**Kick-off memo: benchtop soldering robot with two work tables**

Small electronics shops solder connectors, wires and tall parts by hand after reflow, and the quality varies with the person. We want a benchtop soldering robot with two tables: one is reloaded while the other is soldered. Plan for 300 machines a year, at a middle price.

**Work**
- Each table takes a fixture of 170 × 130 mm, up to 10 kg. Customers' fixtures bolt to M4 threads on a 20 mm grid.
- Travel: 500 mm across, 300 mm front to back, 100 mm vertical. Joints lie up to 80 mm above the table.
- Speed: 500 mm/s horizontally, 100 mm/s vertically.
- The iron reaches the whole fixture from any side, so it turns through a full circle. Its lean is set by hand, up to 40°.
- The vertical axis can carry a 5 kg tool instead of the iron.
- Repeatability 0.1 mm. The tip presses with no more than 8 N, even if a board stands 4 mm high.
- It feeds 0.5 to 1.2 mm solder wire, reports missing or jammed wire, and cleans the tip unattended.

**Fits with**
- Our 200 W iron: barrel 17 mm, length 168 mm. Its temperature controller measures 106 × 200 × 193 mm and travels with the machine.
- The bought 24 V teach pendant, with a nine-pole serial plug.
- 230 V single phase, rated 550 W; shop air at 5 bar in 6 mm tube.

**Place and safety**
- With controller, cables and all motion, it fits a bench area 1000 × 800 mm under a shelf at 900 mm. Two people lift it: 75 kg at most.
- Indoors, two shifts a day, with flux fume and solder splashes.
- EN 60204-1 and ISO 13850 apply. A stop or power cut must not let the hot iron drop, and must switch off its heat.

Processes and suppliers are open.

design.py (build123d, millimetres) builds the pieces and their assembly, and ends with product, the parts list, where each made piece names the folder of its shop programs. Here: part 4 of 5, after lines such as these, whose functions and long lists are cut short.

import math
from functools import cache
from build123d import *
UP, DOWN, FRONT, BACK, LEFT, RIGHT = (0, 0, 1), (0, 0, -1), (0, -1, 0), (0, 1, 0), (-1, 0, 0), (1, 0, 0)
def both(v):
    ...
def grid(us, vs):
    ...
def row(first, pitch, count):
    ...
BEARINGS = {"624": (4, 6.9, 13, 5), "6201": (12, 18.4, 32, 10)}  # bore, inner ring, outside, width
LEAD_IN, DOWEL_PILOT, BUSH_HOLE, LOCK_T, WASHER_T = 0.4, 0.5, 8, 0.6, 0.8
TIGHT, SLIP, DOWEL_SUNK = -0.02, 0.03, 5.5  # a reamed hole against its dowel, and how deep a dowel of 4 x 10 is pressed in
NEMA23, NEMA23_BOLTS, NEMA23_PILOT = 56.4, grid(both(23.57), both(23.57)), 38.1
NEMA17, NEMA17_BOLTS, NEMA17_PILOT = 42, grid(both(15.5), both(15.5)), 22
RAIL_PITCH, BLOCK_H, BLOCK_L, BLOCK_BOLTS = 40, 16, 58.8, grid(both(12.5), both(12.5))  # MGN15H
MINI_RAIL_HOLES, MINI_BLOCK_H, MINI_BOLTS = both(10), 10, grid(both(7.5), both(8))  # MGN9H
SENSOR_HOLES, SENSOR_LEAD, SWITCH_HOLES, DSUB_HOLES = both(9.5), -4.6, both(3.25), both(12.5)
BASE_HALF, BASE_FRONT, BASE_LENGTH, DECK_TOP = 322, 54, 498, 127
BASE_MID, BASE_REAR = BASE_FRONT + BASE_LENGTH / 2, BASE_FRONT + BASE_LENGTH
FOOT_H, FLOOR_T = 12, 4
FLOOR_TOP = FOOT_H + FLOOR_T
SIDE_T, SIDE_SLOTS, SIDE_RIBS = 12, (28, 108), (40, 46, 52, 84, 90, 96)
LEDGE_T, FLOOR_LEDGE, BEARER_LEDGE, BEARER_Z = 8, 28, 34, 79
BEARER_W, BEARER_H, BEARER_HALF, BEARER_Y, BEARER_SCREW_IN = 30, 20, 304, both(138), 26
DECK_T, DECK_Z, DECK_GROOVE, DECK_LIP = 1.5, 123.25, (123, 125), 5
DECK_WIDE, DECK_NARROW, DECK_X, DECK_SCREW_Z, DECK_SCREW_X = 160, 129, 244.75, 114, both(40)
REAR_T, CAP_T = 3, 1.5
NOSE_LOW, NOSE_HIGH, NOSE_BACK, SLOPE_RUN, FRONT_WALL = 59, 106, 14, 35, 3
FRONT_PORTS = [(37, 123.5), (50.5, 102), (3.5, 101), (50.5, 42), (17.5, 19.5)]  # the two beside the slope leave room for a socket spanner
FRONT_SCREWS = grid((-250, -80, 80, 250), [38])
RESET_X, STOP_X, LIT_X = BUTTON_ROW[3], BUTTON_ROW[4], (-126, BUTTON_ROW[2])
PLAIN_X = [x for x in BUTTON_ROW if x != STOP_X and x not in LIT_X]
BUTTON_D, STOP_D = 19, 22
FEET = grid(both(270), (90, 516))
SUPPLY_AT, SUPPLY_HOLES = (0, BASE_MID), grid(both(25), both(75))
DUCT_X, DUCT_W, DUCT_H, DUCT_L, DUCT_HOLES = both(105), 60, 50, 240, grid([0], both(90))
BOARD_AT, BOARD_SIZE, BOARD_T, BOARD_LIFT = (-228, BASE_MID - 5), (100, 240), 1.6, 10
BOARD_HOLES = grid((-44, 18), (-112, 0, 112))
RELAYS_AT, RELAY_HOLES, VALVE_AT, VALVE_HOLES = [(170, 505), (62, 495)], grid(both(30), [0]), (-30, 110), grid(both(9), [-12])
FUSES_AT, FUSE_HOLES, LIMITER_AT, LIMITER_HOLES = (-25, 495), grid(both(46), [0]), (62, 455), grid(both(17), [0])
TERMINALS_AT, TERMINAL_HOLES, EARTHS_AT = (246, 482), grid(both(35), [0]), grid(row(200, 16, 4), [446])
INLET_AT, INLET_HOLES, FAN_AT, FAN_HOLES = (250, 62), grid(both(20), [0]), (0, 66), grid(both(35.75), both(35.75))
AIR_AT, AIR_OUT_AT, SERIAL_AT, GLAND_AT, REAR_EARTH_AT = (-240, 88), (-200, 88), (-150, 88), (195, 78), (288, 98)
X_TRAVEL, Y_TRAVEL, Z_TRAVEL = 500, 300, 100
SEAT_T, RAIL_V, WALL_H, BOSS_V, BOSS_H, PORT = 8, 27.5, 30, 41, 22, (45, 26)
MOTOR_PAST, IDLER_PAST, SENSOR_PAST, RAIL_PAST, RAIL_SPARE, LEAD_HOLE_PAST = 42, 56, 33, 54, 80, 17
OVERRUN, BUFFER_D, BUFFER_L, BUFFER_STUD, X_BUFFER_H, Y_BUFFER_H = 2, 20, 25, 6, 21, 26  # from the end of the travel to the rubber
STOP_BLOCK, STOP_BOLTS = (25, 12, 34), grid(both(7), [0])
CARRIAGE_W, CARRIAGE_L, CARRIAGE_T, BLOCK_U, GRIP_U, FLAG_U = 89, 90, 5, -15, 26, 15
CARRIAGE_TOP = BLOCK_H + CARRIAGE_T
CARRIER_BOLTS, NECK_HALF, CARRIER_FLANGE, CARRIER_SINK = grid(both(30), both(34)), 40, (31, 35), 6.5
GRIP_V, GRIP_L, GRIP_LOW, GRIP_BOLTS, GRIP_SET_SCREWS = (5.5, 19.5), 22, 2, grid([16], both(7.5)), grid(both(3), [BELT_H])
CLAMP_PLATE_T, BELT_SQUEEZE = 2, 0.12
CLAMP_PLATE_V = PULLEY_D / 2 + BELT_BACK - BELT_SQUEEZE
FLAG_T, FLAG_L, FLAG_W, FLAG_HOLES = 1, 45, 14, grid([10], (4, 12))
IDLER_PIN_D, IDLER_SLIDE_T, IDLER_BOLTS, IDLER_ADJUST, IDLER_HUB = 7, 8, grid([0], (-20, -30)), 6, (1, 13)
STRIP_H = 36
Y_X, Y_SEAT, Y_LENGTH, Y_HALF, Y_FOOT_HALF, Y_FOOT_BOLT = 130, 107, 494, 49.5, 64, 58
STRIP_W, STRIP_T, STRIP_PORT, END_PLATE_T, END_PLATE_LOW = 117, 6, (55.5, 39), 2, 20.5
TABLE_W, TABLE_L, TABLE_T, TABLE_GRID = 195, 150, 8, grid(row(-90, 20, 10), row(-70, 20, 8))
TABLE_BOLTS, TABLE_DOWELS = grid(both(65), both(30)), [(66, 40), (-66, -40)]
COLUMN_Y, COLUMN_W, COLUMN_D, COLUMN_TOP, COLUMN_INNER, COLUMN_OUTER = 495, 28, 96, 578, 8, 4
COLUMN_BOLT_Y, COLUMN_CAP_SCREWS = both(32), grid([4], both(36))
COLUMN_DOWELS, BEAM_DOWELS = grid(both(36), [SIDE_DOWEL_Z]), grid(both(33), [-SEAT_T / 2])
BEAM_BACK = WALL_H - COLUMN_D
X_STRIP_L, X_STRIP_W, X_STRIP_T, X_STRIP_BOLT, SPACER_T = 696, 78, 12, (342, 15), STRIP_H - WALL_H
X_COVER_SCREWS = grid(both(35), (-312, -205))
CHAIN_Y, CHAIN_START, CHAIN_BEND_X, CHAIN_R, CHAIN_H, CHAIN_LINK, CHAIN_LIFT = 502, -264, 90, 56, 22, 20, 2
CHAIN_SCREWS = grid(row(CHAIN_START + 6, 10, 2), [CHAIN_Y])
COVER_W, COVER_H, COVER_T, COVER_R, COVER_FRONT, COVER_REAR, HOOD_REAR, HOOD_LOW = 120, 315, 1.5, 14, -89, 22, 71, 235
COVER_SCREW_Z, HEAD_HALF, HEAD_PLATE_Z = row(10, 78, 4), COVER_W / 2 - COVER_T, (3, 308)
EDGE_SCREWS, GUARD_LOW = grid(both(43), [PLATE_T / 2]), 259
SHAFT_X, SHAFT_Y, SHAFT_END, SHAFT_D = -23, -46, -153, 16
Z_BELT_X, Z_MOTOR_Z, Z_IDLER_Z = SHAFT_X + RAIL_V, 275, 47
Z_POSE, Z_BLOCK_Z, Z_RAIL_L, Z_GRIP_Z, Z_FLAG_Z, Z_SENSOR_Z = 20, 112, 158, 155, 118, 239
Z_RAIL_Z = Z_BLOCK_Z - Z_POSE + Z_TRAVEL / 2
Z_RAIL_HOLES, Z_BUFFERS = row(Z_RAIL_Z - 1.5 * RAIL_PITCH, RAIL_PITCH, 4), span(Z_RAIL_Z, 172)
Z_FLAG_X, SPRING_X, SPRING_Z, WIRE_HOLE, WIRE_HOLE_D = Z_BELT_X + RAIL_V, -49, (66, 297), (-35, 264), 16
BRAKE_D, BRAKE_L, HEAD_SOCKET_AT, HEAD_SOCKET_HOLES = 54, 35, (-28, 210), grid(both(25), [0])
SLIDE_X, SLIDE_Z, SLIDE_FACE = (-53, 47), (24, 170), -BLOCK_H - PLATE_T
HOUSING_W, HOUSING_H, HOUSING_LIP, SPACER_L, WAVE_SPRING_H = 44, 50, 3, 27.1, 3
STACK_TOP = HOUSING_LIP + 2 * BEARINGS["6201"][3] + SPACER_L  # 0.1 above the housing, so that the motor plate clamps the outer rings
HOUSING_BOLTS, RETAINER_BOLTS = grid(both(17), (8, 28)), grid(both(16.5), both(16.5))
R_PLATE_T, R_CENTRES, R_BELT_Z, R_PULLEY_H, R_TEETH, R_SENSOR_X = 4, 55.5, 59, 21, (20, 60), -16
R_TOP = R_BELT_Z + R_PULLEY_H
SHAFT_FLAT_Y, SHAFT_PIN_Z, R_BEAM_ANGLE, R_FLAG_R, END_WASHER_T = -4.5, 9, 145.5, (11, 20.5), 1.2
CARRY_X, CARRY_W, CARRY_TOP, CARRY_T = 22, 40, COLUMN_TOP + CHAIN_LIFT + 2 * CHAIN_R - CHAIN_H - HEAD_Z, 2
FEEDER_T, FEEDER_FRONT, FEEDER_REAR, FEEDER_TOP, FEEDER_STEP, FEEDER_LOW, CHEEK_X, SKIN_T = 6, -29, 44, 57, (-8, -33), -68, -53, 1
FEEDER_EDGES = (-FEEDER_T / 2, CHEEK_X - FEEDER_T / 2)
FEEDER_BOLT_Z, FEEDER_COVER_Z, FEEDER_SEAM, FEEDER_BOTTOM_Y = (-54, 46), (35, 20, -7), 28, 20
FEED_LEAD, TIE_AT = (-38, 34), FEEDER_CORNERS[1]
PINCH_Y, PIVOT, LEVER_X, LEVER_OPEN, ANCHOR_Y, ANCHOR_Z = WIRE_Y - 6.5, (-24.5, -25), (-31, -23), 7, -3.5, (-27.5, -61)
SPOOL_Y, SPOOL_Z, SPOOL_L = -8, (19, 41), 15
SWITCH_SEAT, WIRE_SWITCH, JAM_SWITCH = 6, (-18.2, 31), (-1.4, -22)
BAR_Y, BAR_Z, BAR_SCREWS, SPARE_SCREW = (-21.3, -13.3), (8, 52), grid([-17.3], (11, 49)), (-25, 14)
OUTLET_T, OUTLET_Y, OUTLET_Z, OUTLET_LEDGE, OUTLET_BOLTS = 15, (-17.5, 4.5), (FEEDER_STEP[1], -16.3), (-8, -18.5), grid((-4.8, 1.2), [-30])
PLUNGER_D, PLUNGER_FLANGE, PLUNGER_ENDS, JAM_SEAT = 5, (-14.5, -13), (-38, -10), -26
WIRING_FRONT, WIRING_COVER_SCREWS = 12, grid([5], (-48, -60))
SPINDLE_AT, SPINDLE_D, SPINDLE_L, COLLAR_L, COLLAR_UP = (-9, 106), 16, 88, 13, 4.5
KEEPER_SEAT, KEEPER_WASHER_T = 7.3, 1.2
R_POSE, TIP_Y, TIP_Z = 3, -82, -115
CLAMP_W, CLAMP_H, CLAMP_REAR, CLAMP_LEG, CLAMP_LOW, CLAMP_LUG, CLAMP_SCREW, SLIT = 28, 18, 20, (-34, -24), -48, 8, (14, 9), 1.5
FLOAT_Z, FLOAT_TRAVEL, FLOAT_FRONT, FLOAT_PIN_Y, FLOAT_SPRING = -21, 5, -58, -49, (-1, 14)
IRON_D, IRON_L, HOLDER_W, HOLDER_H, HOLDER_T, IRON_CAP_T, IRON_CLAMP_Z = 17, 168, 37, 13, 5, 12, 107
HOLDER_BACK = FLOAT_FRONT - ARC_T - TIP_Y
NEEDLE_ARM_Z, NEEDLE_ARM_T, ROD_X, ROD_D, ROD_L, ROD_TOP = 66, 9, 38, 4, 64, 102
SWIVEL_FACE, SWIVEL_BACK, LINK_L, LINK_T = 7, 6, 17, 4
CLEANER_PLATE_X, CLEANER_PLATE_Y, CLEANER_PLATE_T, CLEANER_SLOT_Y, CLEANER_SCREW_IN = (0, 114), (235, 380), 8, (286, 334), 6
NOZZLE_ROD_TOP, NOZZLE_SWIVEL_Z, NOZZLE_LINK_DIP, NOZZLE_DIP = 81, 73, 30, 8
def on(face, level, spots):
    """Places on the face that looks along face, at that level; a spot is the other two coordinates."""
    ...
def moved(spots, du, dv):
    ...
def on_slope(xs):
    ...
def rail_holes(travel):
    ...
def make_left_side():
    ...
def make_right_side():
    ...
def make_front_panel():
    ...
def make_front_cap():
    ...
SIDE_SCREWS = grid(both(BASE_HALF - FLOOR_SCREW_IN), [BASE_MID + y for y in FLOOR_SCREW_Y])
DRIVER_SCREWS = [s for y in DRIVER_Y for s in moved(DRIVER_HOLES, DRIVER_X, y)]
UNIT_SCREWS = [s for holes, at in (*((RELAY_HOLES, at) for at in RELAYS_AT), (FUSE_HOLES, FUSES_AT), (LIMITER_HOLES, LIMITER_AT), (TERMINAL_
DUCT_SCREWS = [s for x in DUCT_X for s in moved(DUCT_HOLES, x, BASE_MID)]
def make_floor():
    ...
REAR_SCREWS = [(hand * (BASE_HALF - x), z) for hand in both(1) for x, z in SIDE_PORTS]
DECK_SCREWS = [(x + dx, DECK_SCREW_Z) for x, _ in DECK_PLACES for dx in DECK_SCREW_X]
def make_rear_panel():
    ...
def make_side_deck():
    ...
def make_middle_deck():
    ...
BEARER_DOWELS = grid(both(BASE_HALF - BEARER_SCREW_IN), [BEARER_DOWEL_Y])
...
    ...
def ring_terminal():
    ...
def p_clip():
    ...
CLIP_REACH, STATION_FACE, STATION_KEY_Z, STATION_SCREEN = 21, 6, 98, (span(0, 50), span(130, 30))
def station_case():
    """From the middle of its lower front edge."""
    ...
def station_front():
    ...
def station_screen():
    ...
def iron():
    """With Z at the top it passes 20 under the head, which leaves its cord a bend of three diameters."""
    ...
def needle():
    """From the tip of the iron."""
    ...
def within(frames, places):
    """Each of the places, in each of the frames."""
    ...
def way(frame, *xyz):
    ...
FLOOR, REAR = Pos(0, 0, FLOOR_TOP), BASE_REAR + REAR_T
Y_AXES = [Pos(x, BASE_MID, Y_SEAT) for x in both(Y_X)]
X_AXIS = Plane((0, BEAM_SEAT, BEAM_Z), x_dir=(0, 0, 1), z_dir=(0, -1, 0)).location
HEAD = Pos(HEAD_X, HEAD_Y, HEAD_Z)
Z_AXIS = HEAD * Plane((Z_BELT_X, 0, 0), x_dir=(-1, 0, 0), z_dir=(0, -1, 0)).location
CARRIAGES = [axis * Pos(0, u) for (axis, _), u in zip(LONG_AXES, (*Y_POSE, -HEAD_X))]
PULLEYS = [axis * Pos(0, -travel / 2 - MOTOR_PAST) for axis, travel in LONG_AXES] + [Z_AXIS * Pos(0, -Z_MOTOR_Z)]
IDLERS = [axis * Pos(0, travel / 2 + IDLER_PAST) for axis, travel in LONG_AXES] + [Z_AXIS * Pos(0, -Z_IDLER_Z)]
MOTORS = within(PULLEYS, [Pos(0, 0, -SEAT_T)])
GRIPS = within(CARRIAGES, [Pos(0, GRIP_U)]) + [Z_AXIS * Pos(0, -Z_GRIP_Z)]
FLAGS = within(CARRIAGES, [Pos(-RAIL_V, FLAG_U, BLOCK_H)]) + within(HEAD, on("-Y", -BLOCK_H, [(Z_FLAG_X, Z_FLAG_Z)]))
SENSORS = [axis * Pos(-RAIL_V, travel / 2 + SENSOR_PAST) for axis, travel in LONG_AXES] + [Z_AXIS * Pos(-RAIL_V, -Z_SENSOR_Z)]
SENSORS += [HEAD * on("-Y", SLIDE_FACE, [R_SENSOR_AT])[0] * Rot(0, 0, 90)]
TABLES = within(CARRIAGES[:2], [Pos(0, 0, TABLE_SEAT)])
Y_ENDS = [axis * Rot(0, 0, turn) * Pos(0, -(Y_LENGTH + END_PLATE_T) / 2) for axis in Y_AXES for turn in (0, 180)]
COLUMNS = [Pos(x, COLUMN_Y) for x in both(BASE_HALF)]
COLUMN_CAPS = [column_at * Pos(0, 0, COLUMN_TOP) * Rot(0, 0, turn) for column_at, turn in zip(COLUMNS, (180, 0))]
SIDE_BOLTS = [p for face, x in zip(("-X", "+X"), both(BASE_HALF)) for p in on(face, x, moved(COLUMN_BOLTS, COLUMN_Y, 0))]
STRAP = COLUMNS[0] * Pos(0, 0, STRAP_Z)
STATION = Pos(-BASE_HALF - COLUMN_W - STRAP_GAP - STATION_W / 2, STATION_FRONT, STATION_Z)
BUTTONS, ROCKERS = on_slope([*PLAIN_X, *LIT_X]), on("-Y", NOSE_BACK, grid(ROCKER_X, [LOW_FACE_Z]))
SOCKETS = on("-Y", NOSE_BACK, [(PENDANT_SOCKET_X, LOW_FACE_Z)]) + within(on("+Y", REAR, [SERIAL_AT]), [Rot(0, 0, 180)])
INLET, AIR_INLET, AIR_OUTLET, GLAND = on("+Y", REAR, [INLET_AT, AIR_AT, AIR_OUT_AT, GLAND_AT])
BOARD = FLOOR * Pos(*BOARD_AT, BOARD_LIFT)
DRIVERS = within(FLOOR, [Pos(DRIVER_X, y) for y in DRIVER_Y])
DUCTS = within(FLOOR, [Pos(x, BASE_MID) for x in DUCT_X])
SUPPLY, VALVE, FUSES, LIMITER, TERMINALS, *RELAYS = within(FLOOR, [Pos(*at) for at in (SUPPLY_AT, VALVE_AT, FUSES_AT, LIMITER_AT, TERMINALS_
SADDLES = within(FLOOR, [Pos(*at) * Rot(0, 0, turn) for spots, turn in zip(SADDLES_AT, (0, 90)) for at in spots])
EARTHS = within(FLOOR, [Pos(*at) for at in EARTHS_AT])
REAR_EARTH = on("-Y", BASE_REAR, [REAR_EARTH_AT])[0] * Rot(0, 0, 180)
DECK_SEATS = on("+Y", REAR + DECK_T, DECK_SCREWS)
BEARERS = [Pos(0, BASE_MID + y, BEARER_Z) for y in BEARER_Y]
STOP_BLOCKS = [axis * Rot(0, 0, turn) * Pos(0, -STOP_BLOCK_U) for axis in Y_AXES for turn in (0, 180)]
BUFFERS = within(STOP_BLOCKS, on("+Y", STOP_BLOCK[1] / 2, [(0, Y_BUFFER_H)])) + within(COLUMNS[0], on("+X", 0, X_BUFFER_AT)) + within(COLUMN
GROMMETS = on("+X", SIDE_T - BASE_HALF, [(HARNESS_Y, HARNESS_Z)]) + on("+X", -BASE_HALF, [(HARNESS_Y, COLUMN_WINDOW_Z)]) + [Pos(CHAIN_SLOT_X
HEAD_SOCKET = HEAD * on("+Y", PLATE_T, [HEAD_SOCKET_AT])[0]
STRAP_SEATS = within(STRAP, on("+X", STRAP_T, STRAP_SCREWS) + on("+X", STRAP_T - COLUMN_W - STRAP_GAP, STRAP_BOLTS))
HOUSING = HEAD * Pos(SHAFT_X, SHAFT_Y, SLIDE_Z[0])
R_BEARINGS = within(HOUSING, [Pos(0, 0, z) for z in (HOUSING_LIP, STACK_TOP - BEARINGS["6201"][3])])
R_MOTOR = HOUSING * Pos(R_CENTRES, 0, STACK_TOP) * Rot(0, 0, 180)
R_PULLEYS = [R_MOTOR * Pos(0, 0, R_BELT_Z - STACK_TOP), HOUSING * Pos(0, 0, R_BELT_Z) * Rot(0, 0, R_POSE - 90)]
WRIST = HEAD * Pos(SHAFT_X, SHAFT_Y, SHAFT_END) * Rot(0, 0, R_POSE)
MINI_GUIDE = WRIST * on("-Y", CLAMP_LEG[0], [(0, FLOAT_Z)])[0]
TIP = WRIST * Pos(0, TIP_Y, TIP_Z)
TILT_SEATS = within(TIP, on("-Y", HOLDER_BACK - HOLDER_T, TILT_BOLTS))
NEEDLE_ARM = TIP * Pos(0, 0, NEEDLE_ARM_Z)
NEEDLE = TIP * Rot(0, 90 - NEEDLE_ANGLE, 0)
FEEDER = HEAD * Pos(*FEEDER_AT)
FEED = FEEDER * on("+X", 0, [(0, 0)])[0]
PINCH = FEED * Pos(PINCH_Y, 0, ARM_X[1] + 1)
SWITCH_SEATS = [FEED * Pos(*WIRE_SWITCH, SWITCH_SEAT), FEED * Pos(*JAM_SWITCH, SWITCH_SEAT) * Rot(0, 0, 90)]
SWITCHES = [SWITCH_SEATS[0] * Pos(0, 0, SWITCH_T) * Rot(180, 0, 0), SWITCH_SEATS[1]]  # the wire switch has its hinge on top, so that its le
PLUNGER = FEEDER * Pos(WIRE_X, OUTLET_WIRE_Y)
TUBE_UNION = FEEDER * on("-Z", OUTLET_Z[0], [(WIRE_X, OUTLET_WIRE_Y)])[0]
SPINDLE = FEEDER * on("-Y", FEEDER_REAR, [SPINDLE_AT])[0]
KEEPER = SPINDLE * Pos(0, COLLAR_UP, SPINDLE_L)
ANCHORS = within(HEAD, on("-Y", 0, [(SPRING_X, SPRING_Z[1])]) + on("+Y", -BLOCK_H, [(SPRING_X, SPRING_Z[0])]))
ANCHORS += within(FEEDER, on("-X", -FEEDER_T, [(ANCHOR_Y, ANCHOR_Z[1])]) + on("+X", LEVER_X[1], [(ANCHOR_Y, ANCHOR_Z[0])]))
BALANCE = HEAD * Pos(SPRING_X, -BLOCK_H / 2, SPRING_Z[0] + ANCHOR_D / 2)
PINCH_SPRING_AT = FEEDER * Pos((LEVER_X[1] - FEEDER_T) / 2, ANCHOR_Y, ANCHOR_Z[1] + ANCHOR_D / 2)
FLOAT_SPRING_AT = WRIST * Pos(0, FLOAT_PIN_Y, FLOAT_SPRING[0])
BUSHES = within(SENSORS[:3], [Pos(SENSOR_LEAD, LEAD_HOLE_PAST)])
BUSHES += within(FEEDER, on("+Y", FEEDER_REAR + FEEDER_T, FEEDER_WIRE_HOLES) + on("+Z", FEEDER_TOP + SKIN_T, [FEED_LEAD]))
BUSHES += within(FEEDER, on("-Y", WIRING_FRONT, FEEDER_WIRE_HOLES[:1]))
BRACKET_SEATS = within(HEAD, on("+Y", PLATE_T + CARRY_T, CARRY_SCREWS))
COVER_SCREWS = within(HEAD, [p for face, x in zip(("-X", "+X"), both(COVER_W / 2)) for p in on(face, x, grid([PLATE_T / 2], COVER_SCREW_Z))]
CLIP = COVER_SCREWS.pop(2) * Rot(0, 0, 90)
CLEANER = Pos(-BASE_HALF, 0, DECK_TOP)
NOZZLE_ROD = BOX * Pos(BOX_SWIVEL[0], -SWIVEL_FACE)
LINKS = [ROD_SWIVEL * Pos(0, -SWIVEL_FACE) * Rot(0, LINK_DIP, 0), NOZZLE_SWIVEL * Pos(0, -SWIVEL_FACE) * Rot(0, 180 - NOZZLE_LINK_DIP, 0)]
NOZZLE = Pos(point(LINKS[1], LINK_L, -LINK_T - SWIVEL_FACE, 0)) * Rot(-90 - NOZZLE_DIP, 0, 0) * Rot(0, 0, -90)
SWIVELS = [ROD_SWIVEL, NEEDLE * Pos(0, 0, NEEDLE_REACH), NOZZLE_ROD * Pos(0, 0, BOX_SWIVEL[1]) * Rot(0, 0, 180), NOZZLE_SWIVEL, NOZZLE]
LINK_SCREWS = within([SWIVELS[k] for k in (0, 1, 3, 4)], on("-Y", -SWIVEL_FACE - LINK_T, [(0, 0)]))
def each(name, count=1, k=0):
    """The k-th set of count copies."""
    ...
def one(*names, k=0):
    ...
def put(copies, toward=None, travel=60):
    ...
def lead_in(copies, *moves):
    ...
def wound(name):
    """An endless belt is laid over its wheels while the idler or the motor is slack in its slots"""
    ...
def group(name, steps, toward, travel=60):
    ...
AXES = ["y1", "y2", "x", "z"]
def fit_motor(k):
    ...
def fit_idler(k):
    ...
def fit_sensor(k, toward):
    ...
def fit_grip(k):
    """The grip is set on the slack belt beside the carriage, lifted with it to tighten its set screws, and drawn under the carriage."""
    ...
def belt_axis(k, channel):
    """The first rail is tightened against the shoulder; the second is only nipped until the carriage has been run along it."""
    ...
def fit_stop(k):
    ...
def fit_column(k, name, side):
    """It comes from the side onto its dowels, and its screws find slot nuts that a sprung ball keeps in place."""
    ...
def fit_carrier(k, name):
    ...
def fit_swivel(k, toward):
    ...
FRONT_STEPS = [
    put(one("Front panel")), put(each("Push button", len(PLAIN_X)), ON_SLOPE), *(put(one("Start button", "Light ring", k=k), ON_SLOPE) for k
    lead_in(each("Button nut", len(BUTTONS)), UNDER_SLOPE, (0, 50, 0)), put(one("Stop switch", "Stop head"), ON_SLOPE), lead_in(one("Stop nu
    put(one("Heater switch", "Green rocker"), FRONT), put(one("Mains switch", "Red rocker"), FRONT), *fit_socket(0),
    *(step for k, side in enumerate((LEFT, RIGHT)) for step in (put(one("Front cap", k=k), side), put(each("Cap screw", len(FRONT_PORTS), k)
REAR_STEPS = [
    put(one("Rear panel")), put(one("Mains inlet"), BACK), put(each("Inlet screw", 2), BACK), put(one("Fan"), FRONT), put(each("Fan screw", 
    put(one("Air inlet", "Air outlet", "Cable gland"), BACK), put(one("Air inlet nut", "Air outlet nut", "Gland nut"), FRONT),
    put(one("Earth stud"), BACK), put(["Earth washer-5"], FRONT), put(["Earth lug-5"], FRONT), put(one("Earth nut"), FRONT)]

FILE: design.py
BASE_STEPS = [
    put(one("Floor")), put(each("Foot", 4), DOWN), put(each("Foot nut", 4), UP),
    *(step for k, (name, side) in enumerate((("Left side", LEFT), ("Right side", RIGHT))) for step in group(name.lower(), [put(one(name)), put(each("Column dowel", 2, k), side)], UP, 130)),
    put(each("Side screw", len(SIDE_SCREWS)), DOWN), *group("front", FRONT_STEPS, FRONT), put(each("Front screw", len(FRONT_SCREWS)), DOWN),
    put(one("Power supply", "Air valve", "Fuse block", "Inrush limiter", "Mains terminals") + each("Relay", 2) + each("Stepper driver", len(DRIVERS)) + each("Duct", 2)
        + each("Board pillar", len(BOARD_HOLES)) + each("Earth washer", len(EARTHS)), UP, 130),
    lead_in(each("Cord saddle", len(SADDLES)), (0, 0, 12), (-7, 0, 0), (0, 0, 120)),
    put(each("Supply screw", 4), DOWN), put(one("Motion board") + each("Earth lug", len(EARTHS)), UP, 130),
    put(each("Floor screw", len(DRIVER_SCREWS + UNIT_SCREWS)) + each("Duct screw", len(DUCT_SCREWS)) + each("Earth screw", len(EARTHS)) + each("Saddle screw", len(SADDLES))
        + each("Valve screw", 2) + each("Board screw", len(BOARD_HOLES)), UP, 130),
    *(step for k in (0, 1) for step in group(f"bearer {k + 1}", [put(one("Bearer", k=k)), put(each("Bearer dowel", 2, k), DOWN), put(each("Channel dowel", 2, k), UP)], UP)), put(each("Bearer screw", 4), UP),
    *(step for k in (0, 1) for step in (*group(AXES[k], [*belt_axis(k, f"Y channel-{k + 1}"), *fit_stop(2 * k), *fit_stop(2 * k + 1)], UP, 130), put(each("Channel screw", 4, k), UP),
                                        *fit_carrier(k, f"Table carrier-{k + 1}"))),
    put(each("Slot nut", 8)[4:6] + each("Slot nut", 2), BACK, 110), put(each("Slot nut", 2, 1) + each("Slot nut", 2, 3), BACK, 110),
    *group("rear", REAR_STEPS, BACK), put(each("Rear screw", len(REAR_SCREWS)), BACK),
    *(step for k in range(4) for step in (put(one("Y end plate", k=k), UP), put(each("End plate screw", 2, k), way(Y_ENDS[k], *FRONT)))),
    put(each("Y strip", 2), UP), *(put(each("Y strip screw", 2, k), way(Y_ENDS[k], *FRONT)) for k in range(4)),
    put(each("Table dowel", 4), UP), put(each("Table", 2), UP), put(each("Table screw", 8), UP)]
# The base stays open until the leads from bridge and head are laid and plugged in
CLOSING_STEPS = [
    *(lead_in(one("Duct lid", k=k), (0, 0, 10), (-x, 0, 0), (0, 0, 120)) for k, x in enumerate(DUCT_X)), put(each("Side deck", 2) + one("Middle deck"), BACK, 520),
    put(each("Deck lock washer", len(DECK_SCREWS)), BACK), put(each("Deck screw", len(DECK_SCREWS)), BACK)]
BEAM_STEPS = [
    *belt_axis(2, "Beam-1"), put(one("X motor cover"), BACK), put(each("Motor cover screw", 4), BACK), *fit_carrier(2, "Head carrier-1"),
    put(each("Beam dowel", 2), LEFT), put(each("Beam dowel", 2, 1), RIGHT), put(["Window grommet-2"], UP)]
BRIDGE_STEPS = [
    *fit_column(0, "Left column", LEFT), put(one("Foot grommet"), RIGHT, 25), {"group": "beam", "steps": BEAM_STEPS}, lead_in(["@beam"], (40, 0, 0), (0, 0, 150)), put(each("Beam screw", len(BEAM_SCREWS)), LEFT),
    *fit_column(1, "Right column", RIGHT), put(each("Beam screw", len(BEAM_SCREWS), 1), RIGHT),
    put(each("Column cap", 2), UP), put(each("Column cap screw", 4), UP), put(each("Strip spacer", 2), FRONT), put(one("X strip"), FRONT), put(each("X strip screw", 4), FRONT)]
SLIDE_STEPS = [
    put(one("Z slide")), put(["Guide block-7", "Home flag-4", "Spring anchor-2"], BACK), put(each("Z slide screw", 4), FRONT), put(each("Flag screw", 2, 3), BACK),
    put(one("R housing"), FRONT), put(each("Housing screw", 4), BACK), put(one("R bearing", "R bearing ring"), UP, 150), put(one("Outer spacer"), UP, 150),
    put(one("R bearing", "R bearing ring", k=1), UP, 150), put(one("R motor plate"), FRONT), put(each("Retainer screw", 4), UP, 110),
    *group("r motor", [put(one("Small motor", "Small motor shaft")), put(one("R motor pulley"), UP), put(one("R motor set screw"), LEFT)], DOWN, 90), put(each("R motor screw", 4), UP, 110),
    put(one("R shaft"), DOWN, 110), put(one("Wave spring"), UP, 110), put(one("Pulley spacer"), UP, 110), put(one("R shaft pulley"), UP, 110), put(one("R shaft set screw"), way(WRIST, *FRONT)), wound("R belt-1"),
    put(one("R flag"), UP, 80), put(one("Shaft end washer"), UP, 80), put(one("Shaft lock washer"), UP, 80), put(one("Shaft end screw"), UP, 80), *fit_sensor(4, LEFT)]
HEAD_STEPS = [
    *group("head plate", [put(one("Head plate")), put(one("Z rail"), FRONT), put(each("Z rail screw", len(Z_RAIL_HOLES)), FRONT), *fit_idler(3), put(one("Z buffer"), FRONT),
                          put(one("Head socket"), BACK), put(each("Head socket screw", 2), BACK)], FRONT),
    put(each("Head plate screw", 4), FRONT), *group("z slide", SLIDE_STEPS, UP, 480), put(["Z buffer-2", "Spring anchor-1", "Head bush-1"], FRONT), *fit_sensor(3, FRONT), *fit_motor(3),
    wound("Z belt-1"), *fit_grip(3), put(one("Balance spring"), LEFT), put(one("Head bottom"), DOWN, 170), put(each("Head bottom screw", 2), DOWN, 30),
    *group("chain bracket", [put(one("Chain bracket")), put(each("Chain nut", 2), DOWN, 20)], BACK, 130), put(each("Lock washer", 2), BACK, 130), put(each("Chain bracket screw", 2), BACK, 130),
    put(one("Feeder bracket"), BACK, 130), put(each("Feeder bracket screw", 2), BACK, 130), put(one("Motor guard"), UP), put(each("Guard screw", 2), UP)]
COVER_STEPS = [
    *group("head cover", [put(one("Head cover")), put(one("Cover lid"), UP)], FRONT, 180), put(one("Cord clip") + each("Cover screw", 3), LEFT), put(one("Clip screw"), LEFT),
    put(each("Cover screw", 7)[3:], RIGHT)]
OUTLET_STEPS = [put(one("Outlet block")), put(one("Jam spring"), UP), put(one("Jam plunger"), UP), put(one("Tube union"), DOWN)]
ARM_STEPS = [put(one("Pivot shaft")), put(one("Pressure arm"), RIGHT), put(one("Arm set screw"), DOWN), put(one("Pinch roller", "Pinch roller ring"), RIGHT), put(one("Pinch screw"), RIGHT)]
FEEDER_STEPS = [
    put(one("Feeder side")), put(one("Small motor", "Small motor shaft", k=1) + ["Spring anchor-3"], LEFT), put(each("Feed motor screw", 4), RIGHT),
    *group("feed roller", [put(one("Feed roller")), put(one("Feed knob"), RIGHT)], RIGHT), put(one("Roller set screw"), BACK),
    *group("pressure arm", ARM_STEPS, RIGHT, 90), lead_in(one("Pivot clip"), (0, -30, 0)),
    *group("release lever", [put(one("Release lever")), put(["Spring anchor-4"], RIGHT)], LEFT), put(one("Lever set screw"), UP, 90), put(one("Pinch spring"), BACK),
    put(one("Feeder cheek"), LEFT), put(one("Feeder plate"), BACK), put(each("Feeder wall screw", 4), BACK),
    put(each("Guide spool", 2), RIGHT), put(one("Switch bar"), RIGHT), put(each("Bar screw", 2) + one("Spare screw"), RIGHT), *group("outlet", OUTLET_STEPS, RIGHT), put(each("Outlet screw", 2), RIGHT),
    put(one("Feeder switch", "Switch lever"), RIGHT), lead_in(one("Feeder switch", "Switch lever", k=1), (0, 3, 0), (40, 0, 0)),
    *group("wiring cover", [put(one("Wiring cover")), put(["Cable bush-7"], FRONT)], RIGHT), put(each("Spool screw", 2) + each("Switch screw", 4) + each("Wiring cover screw", 2), RIGHT),
    put(one("Feeder top cover"), FRONT, 90), put(one("Feeder front cover"), FRONT), put(one("Feeder bottom cover"), DOWN), put(each("Feeder cover screw", 6), FRONT), put(each("Feeder cover screw", 2, 3), DOWN),
    put(["Cable bush-4", "Cable bush-5"], BACK), put(["Cable bush-6"], UP), {"put": one("Cable tie"), "in_place": "tied"}, put(one("Spool spindle"), FRONT), put(one("Spindle screw"), BACK), put(one("Spool keeper"), FRONT),
    put(one("Keeper spring washer"), FRONT), put(one("Keeper screw"), FRONT)]
AHEAD, BEHIND = way(WRIST, *FRONT), way(WRIST, *BACK)
IRON_STEPS = [
    put(one("Soldering iron")), put(one("Needle arm"), UP, 130), put(one("Needle arm screw"), AHEAD), put(one("Swivel rod"), UP, 80), put(one("Rod set screw"), AHEAD),
    *fit_swivel(0, DOWN), put(one("Swivel link"), AHEAD), put(one("Link screw"), AHEAD), put(["Swivel-2"], BEHIND), put(["Link screw-2"], AHEAD),
    put(one("Feed needle"), way(NEEDLE, *UP), 90), put(["Swivel set screw-2"], BEHIND)]
FLOAT_STEPS = [put(one("Float block")), put(one("Mini block"), BEHIND), put(each("Float screw", 4), AHEAD), put(one("Float spring"), UP)]
WRIST_STEPS = [
    put(one("Shaft clamp")), put(one("Mini rail"), AHEAD), put(each("Mini rail screw", 2), AHEAD), *group("float", FLOAT_STEPS, DOWN, 70), put(one("Float pin"), UP),
    put(one("Arc nut"), AHEAD), put(one("Tilt arc"), AHEAD), put(each("Arc screw", 2), AHEAD), put(one("Iron holder"), AHEAD), put(each("Tilt washer", 2), AHEAD), put(each("Tilt screw", 2), AHEAD),
    *group("iron", IRON_STEPS, AHEAD), put(one("Iron cap"), AHEAD), put(each("Iron screw", 2), AHEAD)]
BOX_STEPS = [put(one("Cleaner tray")), put(one("Cleaner hood"), UP), put(one("Cleaner left wall"), LEFT), put(one("Cleaner right wall"), RIGHT), put(one("Cleaner wall screw"), LEFT)]
CLEANER_STEPS = [
    put(one("Cleaner plate")), put(one("Nozzle bracket"), UP), put(each("Nozzle bracket screw", 2), UP), put(one("Air union", "Union collar"), FRONT), put(one("Union nut"), BACK),
    put(["Swivel-3"], FRONT), put(one("Swivel wall screw"), BACK), put(one("Cleaner stand"), BACK, 140), put(each("Cleaner screw", 2), UP),
    put(["Swivel rod-2"], UP, 80), put(["Swivel set screw-3"], FRONT), *fit_swivel(3, UP), put(["Swivel link-2"], RIGHT), put(["Link screw-3"], RIGHT),
    put(["Swivel-5"], RIGHT), put(["Link screw-4"], LEFT), put(one("Air nozzle", "Nozzle collar"), way(NOZZLE, *DOWN), 80), put(["Swivel set screw-5"], RIGHT)]


if __name__ == "__main__":
    assembly = Compound(children=[
        Pos(0, 0, FOOT_H) * make_floor(),  # Floor-1
        *[p * stud(30, FOOT_H, 8, 8) for p in on("-Z", FOOT_H, FEET)],  # Foot
        *[p * nut(8, 13, 4) for p in on("+Z", FLOOR_TOP, FEET)],  # Foot nut
        Pos(-BASE_HALF, BASE_MID) * make_left_side(),  # Left side-1
        Pos(BASE_HALF, BASE_MID) * make_right_side(),  # Right side-1
        *[p * screw("button", 5, 12) for p in on("-Z", FOOT_H, SIDE_SCREWS)],  # Side screw
        Pos(0, 0, 0) * make_front_panel(),  # Front panel-1
        *[p * screw("button", 5, 10) for p in on("-Z", FOOT_H, FRONT_SCREWS)],  # Front screw
        *[Pos(x, 0, 0) * make_front_cap() for x in both(BASE_HALF - CAP_T / 2)],  # Front cap
        *[p * screw("button", 3, 8) for p in on("-X", -BASE_HALF, FRONT_PORTS) + on("+X", BASE_HALF, FRONT_PORTS)],  # Cap screw
        *[p * push_button(False) for p in on_slope(PLAIN_X)],  # Push button
        *[p * push_button(True) for p in on_slope(LIT_X)],  # Start button
        *[p * Pos(0, 0, 0.5) * sleeve(14, 17.5, 1.5) for p in on_slope(LIT_X)],  # Light ring
        *[p * Pos(0, 0, -FRONT_WALL - 3) * nut(BUTTON_D, 22, 3) for p in BUTTONS],  # Button nut
        on_slope([STOP_X])[0] * stop_body(),  # Stop switch-1
        on_slope([STOP_X])[0] * stop_head(),  # Stop head-1
        on_slope([STOP_X])[0] * Pos(0, 0, -FRONT_WALL - 4) * nut(STOP_D, 25, 4),  # Stop nut-1
        ROCKERS[0] * rocker_frame(),  # Heater switch-1
        ROCKERS[0] * rocker(),  # Green rocker-1
        ROCKERS[1] * rocker_frame(),  # Mains switch-1
        ROCKERS[1] * rocker(),  # Red rocker-1
        *[p * d_socket() for p in SOCKETS],  # D socket
        *[p * pillar(4.6, SOCKET_OUT - 1) for p in within(SOCKETS, on("+Z", 1, grid(DSUB_HOLES, [0])))],  # Jack post
        SUPPLY * power_supply(),  # Power supply-1
        *[p * screw("button", 4, 8) for p in on("-Z", FOOT_H, moved(SUPPLY_HOLES, *SUPPLY_AT))],  # Supply screw
        *[p * stepper_driver() for p in DRIVERS],  # Stepper driver
        *[p * flanged((50, 33, RELAY_H), 68, RELAY_HOLES, 4) for p in RELAYS],  # Relay
        FUSES * fuse_block(),  # Fuse block-1
        LIMITER * flanged(LIMITER_SIZE, 42, LIMITER_HOLES, 4),  # Inrush limiter-1
        TERMINALS * flanged(TERMINALS_SIZE, 78, TERMINAL_HOLES, 4),  # Mains terminals-1
        *[p * cord_saddle() for p in SADDLES],  # Cord saddle
        *[p * Pos(0, 0, SADDLE_H) * screw("button", 3, 16) for p in SADDLES],  # Saddle screw
        *[p * screw("cap", 4, 8) for p in within(FLOOR, on("+Z", 3, DRIVER_SCREWS + UNIT_SCREWS))],  # Floor screw
        *[p * duct() for p in DUCTS],  # Duct
        *[p * Pos(0, 0, DUCT_H) * duct_lid() for p in DUCTS],  # Duct lid
        *[p * screw("button", 4, 6) for p in within(FLOOR, on("+Z", 1.5, DUCT_SCREWS))],  # Duct screw
        VALVE * air_valve(),  # Air valve-1
        *[p * screw("cap", 3, 8) for p in within(VALVE, on("+Z", 3, VALVE_HOLES))],  # Valve screw
        *[p * lock_washer(4) for p in (*EARTHS, REAR_EARTH)],  # Earth washer
        *[p * Pos(0, 0, LOCK_T) * ring_terminal() for p in (*EARTHS, REAR_EARTH)],  # Earth lug
        *[p * lock_washer(4) for p in (*BRACKET_SEATS, *STRAP_SEATS)],  # Lock washer
        on("+Y", REAR, [REAR_EARTH_AT])[0] * screw("button", 4, 10),  # Earth stud-1
        REAR_EARTH * Pos(0, 0, 1 + LOCK_T) * nut(4, 7, 3.2),  # Earth nut-1
        *[p * Pos(0, 0, 1 + LOCK_T) * screw("button", 4, 6) for p in EARTHS],  # Earth screw
        *[p * pillar(5.5, BOARD_LIFT) for p in within(BOARD, on("+Z", -BOARD_LIFT, BOARD_HOLES))],  # Board pillar
        BOARD * make_motion_board(),  # Motion board-1
        *[p * screw("button", 3, 6) for p in within(BOARD, on("+Z", BOARD_T, BOARD_HOLES))],  # Board screw
        *[p * make_bearer() for p in BEARERS],  # Bearer
        *[p * dowel(4, 10) for p in within(BEARERS, on("-Z", DOWEL_SUNK, BEARER_DOWELS))],  # Bearer dowel
        *[p * dowel(4, 10) for p in within(BEARERS, on("+Z", BEARER_H - DOWEL_SUNK, grid(both(Y_X), [0])))],  # Channel dowel
        *[p * screw("cap", 5, 30) for p in on("+Z", BEARER_Z + BEARER_H, moved(grid(both(BASE_HALF - BEARER_SCREW_IN), BEARER_Y), 0, BASE_MID))],  # Bearer screw
        *[Pos(x, BASE_MID, DECK_Z) * make_side_deck() for x in both(DECK_X)],  # Side deck
        Pos(0, BASE_MID, DECK_Z) * make_middle_deck(),  # Middle deck-1
        Pos(0, BASE_REAR) * make_rear_panel(),  # Rear panel-1
        *[p * screw("button", 4, 10) for p in on("+Y", REAR, REAR_SCREWS)],  # Rear screw
        *[p * lock_washer(3) for p in DECK_SEATS],  # Deck lock washer
        *[p * Pos(0, 0, LOCK_T) * screw("button", 3, 8) for p in DECK_SEATS],  # Deck screw
        INLET * mains_inlet(),  # Mains inlet-1
        *[p * screw("button", 3, 6) for p in within(INLET, on("+Z", 3, INLET_HOLES))],  # Inlet screw
        on("-Y", BASE_REAR, [FAN_AT])[0] * fan(),  # Fan-1
        *[p * screw("button", 4, 10) for p in on("+Y", REAR, moved(FAN_HOLES, *FAN_AT))],  # Fan screw
        AIR_INLET * bulkhead(12, 17, 10, 16),  # Air inlet-1
        AIR_INLET * Pos(0, 0, -REAR_T - 6) * nut(12, 18, 6),  # Air inlet nut-1
        AIR_OUTLET * bulkhead(8, 12, 7, 10),  # Air outlet-1
        AIR_OUTLET * Pos(0, 0, -REAR_T - 4) * nut(8, 13, 4),  # Air outlet nut-1
        GLAND * gland(),  # Cable gland-1
        GLAND * Pos(0, 0, -REAR_T - 6) * nut(12, 18, 6),  # Gland nut-1

        *[p * make_y_channel() for p in Y_AXES],  # Y channel
        *[p * screw("cap", 5, 16) for p in within(Y_AXES, on("+Z", 0, grid(both(Y_FOOT_BOLT), BEARER_Y)))],  # Channel screw
        X_AXIS * make_beam(),  # Beam-1
        HEAD * make_head_plate(),  # Head plate-1
        *[p * long_rail(Y_TRAVEL) for p in within(Y_AXES, on("+Z", 0, grid(both(RAIL_V), [RAIL_SPARE / 2 - RAIL_PAST])))],  # Y rail
        *[p * long_rail(X_TRAVEL) for p in within(X_AXIS, on("+Z", 0, grid(both(RAIL_V), [RAIL_SPARE / 2 - RAIL_PAST])))],  # X rail
        Z_AXIS * Pos(RAIL_V, -Z_RAIL_Z) * guide_rail(15, 10, Z_RAIL_L, [z - Z_RAIL_Z for z in Z_RAIL_HOLES], RAIL_SCREW_H),  # Z rail-1
        *[p * screw("cap", 3, 12) for p in within(Y_AXES, on("+Z", RAIL_SCREW_H, grid(both(RAIL_V), rail_holes(Y_TRAVEL))))],  # Y rail screw
        *[p * screw("cap", 3, 12) for p in within(X_AXIS, on("+Z", RAIL_SCREW_H, grid(both(RAIL_V), rail_holes(X_TRAVEL))))],  # X rail screw
        *[p * screw("cap", 3, 12) for p in within(HEAD, on("-Y", -RAIL_SCREW_H, grid([SHAFT_X], Z_RAIL_HOLES)))],  # Z rail screw
        *[p * guide_block((15, 10), 32, 4, BLOCK_H, BLOCK_L, BLOCK_BOLTS) for p in within(CARRIAGES, on("+Z", 0, grid(both(RAIL_V), [BLOCK_U]))) + [Z_AXIS * Pos(RAIL_V, -Z_BLOCK_Z)]],  # Guide block
        *[p * stator(NEMA23, Y_MOTOR_L) for p in MOTORS[:2]],  # Y motor
        *[p * rotor(8, 21, Y_MOTOR_L) for p in MOTORS[:2]],  # Y motor shaft
        MOTORS[2] * stator(NEMA23, X_MOTOR_L),  # Head motor-1
        MOTORS[2] * rotor(8, 21, X_MOTOR_L),  # Head motor shaft-1
        MOTORS[3] * braked_stator(),  # Z motor-1
        MOTORS[3] * rotor(8, 21, X_MOTOR_L),  # Z motor shaft-1
        *[p * screw("cap", 4, 12) for p in within(MOTORS, on("-Z", -MOTOR_FLANGE, NEMA23_BOLTS))],  # Motor screw
        *[p * drive_pulley() for p in PULLEYS],  # Drive pulley
        *[p * screw("set", 4, 4) for p in within(PULLEYS, PULLEY_SCREWS)],  # Pulley set screw
        *[p * Pos(0, 0, -SEAT_T) * make_idler_slide() for p in IDLERS],  # Idler slide
        *[p * sleeve(4.3, 9, WASHER_T) for p in within(IDLERS, on("+Z", 0, IDLER_BOLTS))],  # Idler washer
        *[p * screw("cap", 4, 16) for p in within(IDLERS, on("+Z", WASHER_T, IDLER_BOLTS))],  # Idler screw
        *[p * make_idler_pin() for p in IDLERS],  # Idler pin
        *[p * toothed_wheel(7.1) for p in IDLERS],  # Idler
        *[p * Pos(0, 0, IDLER_HUB[0]) * sleeve(5, 7, IDLER_HUB[1] - IDLER_HUB[0]) for p in IDLERS],  # Idler hub
        *[p * Pos(0, 0, CLIP_H) * e_clip() for p in IDLERS],  # Idler clip
        *[p * axis_belt(Y_TRAVEL + MOTOR_PAST + IDLER_PAST) for p in PULLEYS[:2]],  # Y belt
        PULLEYS[2] * axis_belt(X_TRAVEL + MOTOR_PAST + IDLER_PAST),  # X belt-1
        PULLEYS[3] * axis_belt(Z_MOTOR_Z - Z_IDLER_Z),  # Z belt-1
        *[p * Pos(0, 0, BLOCK_H) * make_carriage_plate() for p in CARRIAGES],  # Carriage plate
        *[p * screw("sunk", 3, 8) for p in within(CARRIAGES, on("+Z", CARRIAGE_TOP, BLOCK_SCREWS))],  # Block screw
        *[p * make_belt_grip() for p in GRIPS],  # Belt grip
        *[p * make_clamp_plate() for p in GRIPS],  # Clamp plate
        *[p * screw("set", 3, 6) for p in within(GRIPS, on("+X", CLAMP_PLATE_V + CLAMP_PLATE_T + 6, GRIP_SET_SCREWS))],  # Grip set screw
        *[p * screw("sunk", 3, 10) for p in within(GRIPS[:3], on("+Z", CARRIAGE_TOP, GRIP_BOLTS))],  # Grip screw
        *[p * make_home_flag() for p in FLAGS],  # Home flag
        *[p * screw("button", 3, 5) for p in within(FLAGS, on("-Z", -FLAG_T, FLAG_HOLES))],  # Flag screw
        *[p * photo_sensor() for p in SENSORS],  # Home sensor
        *[p * cable_bush(BUSH_HOLE) for p in BUSHES],  # Cable bush
        HEAD * on("-Y", 0, [WIRE_HOLE])[0] * cable_bush(WIRE_HOLE_D),  # Head bush-1
        *[p * screw("cap", 3, 8) for p in within(SENSORS, on("+Z", 3, grid(SENSOR_HOLES, [0])))],  # Sensor screw
        *[p * make_stop_block() for p in STOP_BLOCKS],  # Stop block
        *[p * screw("cap", 5, 20) for p in within(STOP_BLOCKS, on("-Z", -SEAT_T, STOP_BOLTS))],  # Stop block screw
        *[p * stud(BUFFER_D, BUFFER_L, 6, BUFFER_STUD) for p in BUFFERS],  # Buffer
        *[p * stud(Z_BUFFER_D, Z_BUFFER_H, 6, 7) for p in within(HEAD, on("-Y", 0, grid([SHAFT_X], Z_BUFFERS)))],  # Z buffer
        *[p * make_table_carrier() for p in CARRIAGES[:2]],  # Table carrier
        CARRIAGES[2] * make_head_carrier(),  # Head carrier-1
        *[p * screw("cap", 4, 12) for p in within(CARRIAGES, on("+Z", CARRIER_FLANGE[1] - CARRIER_SINK, CARRIER_BOLTS))],  # Carrier screw
        *[p * make_y_strip() for p in Y_AXES],  # Y strip
        *[p * make_y_end_plate() for p in Y_ENDS],  # Y end plate
        *[p * screw("button", 4, 10) for p in within(Y_ENDS, on("-Y", -END_PLATE_T / 2, grid(both(PORT[0]), [PORT[1]])))],  # End plate screw
        *[p * screw("button", 2.5, 8) for p in within(Y_ENDS, on("-Y", -END_PLATE_T / 2, grid(both(STRIP_PORT[0]), [STRIP_PORT[1]])))],  # Y strip screw
        *[p * make_table() for p in TABLES],  # Table
        *[p * dowel(4, 10) for p in within(TABLES, on("+Z", -DOWEL_SUNK, TABLE_DOWELS))],  # Table dowel
        *[p * screw("cap", 4, 12) for p in within(TABLES, on("+Z", TABLE_T - 4.4, TABLE_BOLTS))],  # Table screw

        COLUMNS[0] * make_left_column(),  # Left column-1
        COLUMNS[1] * make_right_column(),  # Right column-1
        *[p * Pos(0, 0, -2.5) * slot_nut() for p in SIDE_BOLTS],  # Slot nut
        *[p * Pos(0, 0, COLUMN_INNER) * screw("cap", 8, 16) for p in SIDE_BOLTS],  # Column screw
        *[p * dowel(6, 20) for p in within(COLUMNS[0], on("-X", SIDE_T, COLUMN_DOWELS)) + within(COLUMNS[1], on("+X", -SIDE_T, COLUMN_DOWELS))],  # Column dowel
        *[p * dowel(4, 10) for p in within(X_AXIS, on("+Y", BASE_HALF - DOWEL_SUNK, BEAM_DOWELS) + on("-Y", DOWEL_SUNK - BASE_HALF, BEAM_DOWELS))],  # Beam dowel
        GROMMETS[0] * window_grommet(SIDE_T + COLUMN_INNER),  # Foot grommet-1
        *[p * window_grommet(COLUMN_INNER) for p in GROMMETS[1:]],  # Window grommet
        *[p * screw("button", 4, 40) for p in within(COLUMNS[0], on("-X", -COLUMN_W, BEAM_SCREWS)) + within(COLUMNS[1], on("+X", COLUMN_W, BEAM_SCREWS))],  # Beam screw
        *[p * make_column_cap() for p in COLUMN_CAPS],  # Column cap
        *[p * screw("button", 3, 8) for p in within(COLUMN_CAPS, on("+Z", CAP_T, COLUMN_CAP_SCREWS))],  # Column cap screw
        X_AXIS * Pos(0, 0, BEAM_BACK) * make_x_motor_cover(),  # X motor cover-1
        *[p * screw("button", 3, 6) for p in within(X_AXIS, on("-Z", BEAM_BACK - CAP_T, X_COVER_SCREWS))],  # Motor cover screw

        *[X_AXIS * Pos(0, u, WALL_H) * make_strip_spacer() for u in both(X_STRIP_BOLT[0])],  # Strip spacer
        X_AXIS * Pos(0, 0, STRIP_H) * make_x_strip(),  # X strip-1
        *[p * screw("button", 4, 25) for p in within(X_AXIS, on("+Z", STRIP_H + X_STRIP_T, X_STRIP_SCREWS))],  # X strip screw
        STRAP * make_station_strap(),  # Station strap-1
        *[p * Pos(0, 0, LOCK_T) * screw("button", 4, 10) for p in STRAP_SEATS[:4]],  # Strap screw
        *[p * Pos(0, 0, LOCK_T) * screw("button", 4, 8) for p in STRAP_SEATS[4:]],  # Station screw
        STATION * station_case(),  # Temperature controller-1
        STATION * station_front(),  # Controller front-1
        STATION * station_screen(),  # Controller display-1
        *[p * body([(0, 0), (11, 0), (11, 1.5), (9, 2.5), (0, 2.5)]) for p in within(STATION, on("-Y", 0, grid(row(-20, 20, 3), [STATION_KEY_Z])))],  # Controller key
        Pos(0, CHAIN_Y) * chain_fixed_run(),  # Drag chain-1
        Pos(CHAIN_BEND_X, CHAIN_Y, CHAIN_LOW + CHAIN_R) * chain_moving_run(),  # Drag chain loop-1
        *[p * screw("button", 4, 6) for p in on("+Z", CHAIN_LOW, CHAIN_SCREWS) + within(HEAD, on("+Z", CARRY_TOP + 1.5, CHAIN_END_SCREWS))],  # Chain screw

        *[p * screw("cap", 4, 12) for p in within(HEAD, on("-Y", 4.4, HEAD_SCREWS))],  # Head plate screw
        HEAD_SOCKET * flanged(HEAD_SOCKET_SIZE, 58, HEAD_SOCKET_HOLES, 3),  # Head socket-1
        *[p * screw("cap", 3, 8) for p in within(HEAD_SOCKET, on("+Z", 3, HEAD_SOCKET_HOLES))],  # Head socket screw
        HEAD_SOCKET * head_plug(),  # Head plug-1
        HEAD * make_z_slide(),  # Z slide-1
        *[p * screw("cap", 3, 8) for p in within(HEAD, on("-Y", SLIDE_FACE + 3.5, moved(BLOCK_BOLTS, SHAFT_X, Z_BLOCK_Z) + Z_GRIP_SCREWS))],  # Z slide screw
        *[p * spring_anchor() for p in ANCHORS],  # Spring anchor
        BALANCE * make_balance_spring(),  # Balance spring-1
        HOUSING * make_r_housing(),  # R housing-1
        *[p * screw("cap", 4, 12) for p in within(HEAD, on("+Y", -BLOCK_H - 4.4, moved(HOUSING_BOLTS, SHAFT_X, SLIDE_Z[0])))],  # Housing screw
        *[p * outer_ring("6201") for p in R_BEARINGS],  # R bearing
        *[p * inner_ring("6201") for p in R_BEARINGS],  # R bearing ring
        R_BEARINGS[1] * Pos(0, 0, -SPACER_L) * make_outer_spacer(),  # Outer spacer-1
        HOUSING * Pos(0, 0, STACK_TOP) * make_r_motor_plate(),  # R motor plate-1
        *[p * screw("cap", 4, 12) for p in within(HOUSING, on("+Z", STACK_TOP + R_PLATE_T, RETAINER_BOLTS))],  # Retainer screw
        *[p * stator(NEMA17, SMALL_MOTOR_L) for p in (R_MOTOR, FEED * Pos(0, 0, -FEEDER_T))],  # Small motor
        *[p * rotor(5, 24, SMALL_MOTOR_L) for p in (R_MOTOR, FEED * Pos(0, 0, -FEEDER_T))],  # Small motor shaft
        *[p * screw("cap", 3, 8) for p in within(R_MOTOR, on("+Z", R_PLATE_T, NEMA17_BOLTS))],  # R motor screw
        R_PULLEYS[0] * r_pulley(0),  # R motor pulley-1
        R_PULLEYS[0] * on("+X", 6, [(0, R_SCREW_H[0])])[0] * screw("set", 3, 4),  # R motor set screw-1
        R_PULLEYS[1] * r_pulley(1),  # R shaft pulley-1
        R_PULLEYS[1] * on("+X", 8 - SHAFT_FLAT_Y, [(0, R_SCREW_H[1])])[0] * screw("set", 4, 8),  # R shaft set screw-1
        HOUSING * Pos(0, 0, R_BELT_Z) * Rot(0, 0, -90) * belt(R_CENTRES, R_PULLEY_D[::-1], 0.65, (1.5, 7.5)),  # R belt-1
        WRIST * make_r_shaft(),  # R shaft-1
        HOUSING * Pos(0, 0, STACK_TOP) * sleeve(13, 18, WAVE_SPRING_H),  # Wave spring-1
        HOUSING * Pos(0, 0, PULLEY_SPACER_Z) * make_pulley_spacer(),  # Pulley spacer-1
        HOUSING * Pos(0, 0, R_TOP) * Rot(0, 0, R_POSE) * make_r_flag(),  # R flag-1
        HOUSING * Pos(0, 0, R_TOP + CAP_T) * sleeve(5.3, 15, END_WASHER_T),  # Shaft end washer-1
        HOUSING * Pos(0, 0, R_TOP + CAP_T + END_WASHER_T) * lock_washer(5),  # Shaft lock washer-1
        HOUSING * Pos(0, 0, R_TOP + CAP_T + END_WASHER_T + LOCK_T) * screw("cap", 5, 12),  # Shaft end screw-1
        HEAD * Pos(0, 0, HEAD_PLATE_Z[0]) * make_head_bottom(),  # Head bottom-1
        *[p * screw("button", 3, 8) for p in within(HEAD, on("-Z", HEAD_PLATE_Z[0] - COVER_T, EDGE_SCREWS))],  # Head bottom screw
        HEAD * make_chain_bracket(),  # Chain bracket-1
        *[p * Pos(0, 0, LOCK_T) * screw("button", 4, 8) for p in BRACKET_SEATS],  # Chain bracket screw
        *[p * clinch_nut() for p in within(HEAD, on("-Z", CARRY_TOP - CARRY_T, CHAIN_END_SCREWS))],  # Chain nut
        HEAD * make_motor_guard(),  # Motor guard-1
        *[p * screw("button", 3, 8) for p in within(HEAD, on("+Z", HEAD_PLATE_Z[1] + COVER_T, EDGE_SCREWS))],  # Guard screw
        HEAD * make_head_cover(),  # Head cover-1
        HEAD * Pos(0, 0, COVER_H) * make_cover_lid(),  # Cover lid-1
        *[p * screw("button", 3, 8) for p in COVER_SCREWS],  # Cover screw
        CLIP * p_clip(),  # Cord clip-1
        CLIP * Pos(0, 0, 1.5) * screw("button", 3, 8),  # Clip screw-1

        HEAD * make_feeder_bracket(),  # Feeder bracket-1
        *[p * screw("cap", 4, 16) for p in within(HEAD, on("+Y", ARM_BACK, ARM_SCREWS))],  # Feeder bracket screw
        *[p * screw("cap", 4, 40) for p in within(HEAD, on("+Y", ARM_BACK, ARM_BOLTS))],  # Feeder screw
        FEEDER * make_feeder_plate(),  # Feeder plate-1
        FEEDER * make_feeder_side(),  # Feeder side-1
        FEEDER * make_feeder_cheek(),  # Feeder cheek-1
        FEEDER * make_switch_bar(),  # Switch bar-1
        *[p * screw("cap", 2, 10) for p in within(FEED, on("+Z", SWITCH_SEAT, BAR_SCREWS))],  # Bar screw
        FEED * Pos(*SPARE_SCREW) * screw("button", 3, 5),  # Spare screw-1
        *[p * screw("button", 3, 12) for p in within(FEEDER, on("+Y", FEEDER_REAR + FEEDER_T, FEEDER_BOLTS))],  # Feeder wall screw
        *[p * screw("sunk", 3, 10) for p in within(FEED, on("+Z", 0, NEMA17_BOLTS))],  # Feed motor screw
        FEED * make_feed_roller(),  # Feed roller-1
        FEED * make_feed_knob(),  # Feed knob-1
        FEED * on("+X", 6, [(0, ROLLER_SCREW_X)])[0] * screw("set", 3, 4),  # Roller set screw-1
        FEEDER * Pos(0, *PIVOT) * make_pivot_shaft(),  # Pivot shaft-1
        FEED * Pos(*PIVOT, PIVOT_CLIP_X + 0.05) * e_clip(),  # Pivot clip-1
        FEEDER * make_pressure_arm(),  # Pressure arm-1
        FEEDER * on("-Z", PIVOT[1] - 8, [(sum(ARM_X) / 2, PIVOT[0])])[0] * screw("set", 3, 6),  # Arm set screw-1
        PINCH * outer_ring("624"),  # Pinch roller-1
        PINCH * inner_ring("624"),  # Pinch roller ring-1
        PINCH * Pos(0, 0, BEARINGS["624"][3]) * screw("cap", 4, 10),  # Pinch screw-1
        FEEDER * make_release_lever(),  # Release lever-1
        FEEDER * on("+Z", PIVOT[1] + 8, [(sum(LEVER_X) / 2, PIVOT[0])])[0] * screw("set", 3, 6),  # Lever set screw-1
        PINCH_SPRING_AT * make_pinch_spring(),  # Pinch spring-1
        *[FEED * Pos(SPOOL_Y, z) * make_guide_spool() for z in SPOOL_Z],  # Guide spool
        *[FEED * Pos(SPOOL_Y, z, SPOOL_L) * screw("button", 3, 20) for z in SPOOL_Z],  # Spool screw
        FEEDER * make_outlet_block(),  # Outlet block-1
        *[p * screw("button", 3, 12) for p in within(FEED, on("+Z", SWITCH_SEAT, OUTLET_BOLTS))],  # Outlet screw
        PLUNGER * make_jam_plunger(),  # Jam plunger-1
        PLUNGER * Pos(0, 0, JAM_SEAT) * make_jam_spring(),  # Jam spring-1
        TUBE_UNION * tube_union(),  # Tube union-1
        *[p * microswitch() for p in SWITCHES],  # Feeder switch
        *[p * switch_lever() for p in SWITCHES],  # Switch lever
        FEEDER * Pos(TIE_AT[0], FEEDER_REAR, TIE_AT[1]) * cable_tie(),  # Cable tie-1
        *[p * screw("cap", 2, 10) for p in within(SWITCH_SEATS, on("+Z", SWITCH_T, grid([0], SWITCH_HOLES)))],  # Switch screw
        FEEDER * make_wiring_cover(),  # Wiring cover-1
        *[p * screw("button", 3, 6) for p in within(FEED, on("+Z", SKIN_T, WIRING_COVER_SCREWS))],  # Wiring cover screw
        FEEDER * make_feeder_top_cover(),  # Feeder top cover-1
        FEEDER * make_feeder_front_cover(),  # Feeder front cover-1
        FEEDER * make_feeder_bottom_cover(),  # Feeder bottom cover-1
        *[p * screw("button", 3, 6) for p in within(FEEDER, on("-Y", FEEDER_FRONT - SKIN_T, grid(FEEDER_EDGES, FEEDER_COVER_Z)) + on("-Z", FEEDER_LOW - SKIN_T, grid(FEEDER_EDGES, [FEEDER_BOTTOM_Y])))],  # Feeder cover screw
        SPINDLE * make_spool_spindle(),  # Spool spindle-1
        SPINDLE * on("-Z", -FEEDER_T, [(0, 0)])[0] * screw("cap", 6, 16),  # Spindle screw-1
        KEEPER * make_spool_keeper(),  # Spool keeper-1
        KEEPER * Pos(0, -COLLAR_UP / 2, KEEPER_SEAT) * sleeve(4.1, 7, KEEPER_WASHER_T),  # Keeper spring washer-1
        KEEPER * Pos(0, -COLLAR_UP / 2, KEEPER_SEAT + KEEPER_WASHER_T) * screw("cap", 4, 16),  # Keeper screw-1

        WRIST * make_shaft_clamp(),  # Shaft clamp-1
        WRIST * on("+X", CLAMP_W / 2 - 4.5, [CLAMP_SCREW])[0] * screw("cap", 4, 20),  # Shaft clamp screw-1
        WRIST * on("+X", -CLAMP_W / 2, [(0, SHAFT_PIN_Z)])[0] * dowel(4, CLAMP_W),  # Shaft pin-1
        MINI_GUIDE * guide_rail(9, 6.5, 50, MINI_RAIL_HOLES, MINI_RAIL_SCREW_H),  # Mini rail-1
        *[p * screw("cap", 3, 8) for p in within(MINI_GUIDE, on("+Z", MINI_RAIL_SCREW_H, grid([0], MINI_RAIL_HOLES)))],  # Mini rail screw
        MINI_GUIDE * guide_block((9, 6.5), 20, 2, MINI_BLOCK_H, 39.9, MINI_BOLTS),  # Mini block-1
        WRIST * make_float_block(),  # Float block-1
        *[p * screw("cap", 3, 10) for p in within(WRIST, on("-Y", FLOAT_FRONT + 6.8, moved(MINI_BOLTS, 0, FLOAT_Z)))],  # Float screw
        WRIST * Pos(0, FLOAT_PIN_Y) * make_float_pin(),  # Float pin-1
        FLOAT_SPRING_AT * make_float_spring(),  # Float spring-1
        TIP * make_tilt_arc(),  # Tilt arc-1
        *[p * screw("sunk", 3, 12) for p in within(TIP, on("-Y", HOLDER_BACK, ARC_SCREWS))],  # Arc screw
        TIP * make_arc_nut(),  # Arc nut-1
        TIP * make_iron_holder(),  # Iron holder-1
        *[p * sleeve(4.3, 9, WASHER_T) for p in TILT_SEATS],  # Tilt washer
        *[p * Pos(0, 0, WASHER_T) * screw("cap", 4, 16) for p in TILT_SEATS],  # Tilt screw
        TIP * make_iron_cap(),  # Iron cap-1
        *[p * screw("cap", 4, 20) for p in within(TIP, on("-Y", -IRON_CAP_T, IRON_BOLTS))],  # Iron screw
        TIP * iron(),  # Soldering iron-1
        NEEDLE_ARM * make_needle_arm(),  # Needle arm-1
        NEEDLE_ARM * on("-Y", -6, [(NEEDLE_CLAMP_X, 0)])[0] * screw("cap", 3, 12),  # Needle arm screw-1
        NEEDLE_ARM * on("-Y", -6, [(ROD_X, 0)])[0] * screw("set", 3, 4),  # Rod set screw-1
        *[p * make_swivel_rod() for p in (TIP * Pos(ROD_X, 0, ROD_TOP), NOZZLE_ROD * Pos(0, 0, NOZZLE_ROD_TOP))],  # Swivel rod
        *[p * make_swivel() for p in SWIVELS],  # Swivel
        *[p * screw("set", 3, 4) for p in within(SWIVELS, on("+Y", SWIVEL_BACK, [(0, 0)]))],  # Swivel set screw
        *[p * make_swivel_link() for p in LINKS],  # Swivel link
        *[p * screw("cap", 3, 8) for p in LINK_SCREWS],  # Link screw
        NEEDLE * needle(),  # Feed needle-1

        CLEANER * make_cleaner_plate(),  # Cleaner plate-1
        *[p * screw("cap", 4, 10) for p in within(CLEANER, on("+Z", CLEANER_PLATE_T - 4, grid([CLEANER_SCREW_IN], CLEANER_SLOT_Y)))],  # Cleaner plate screw
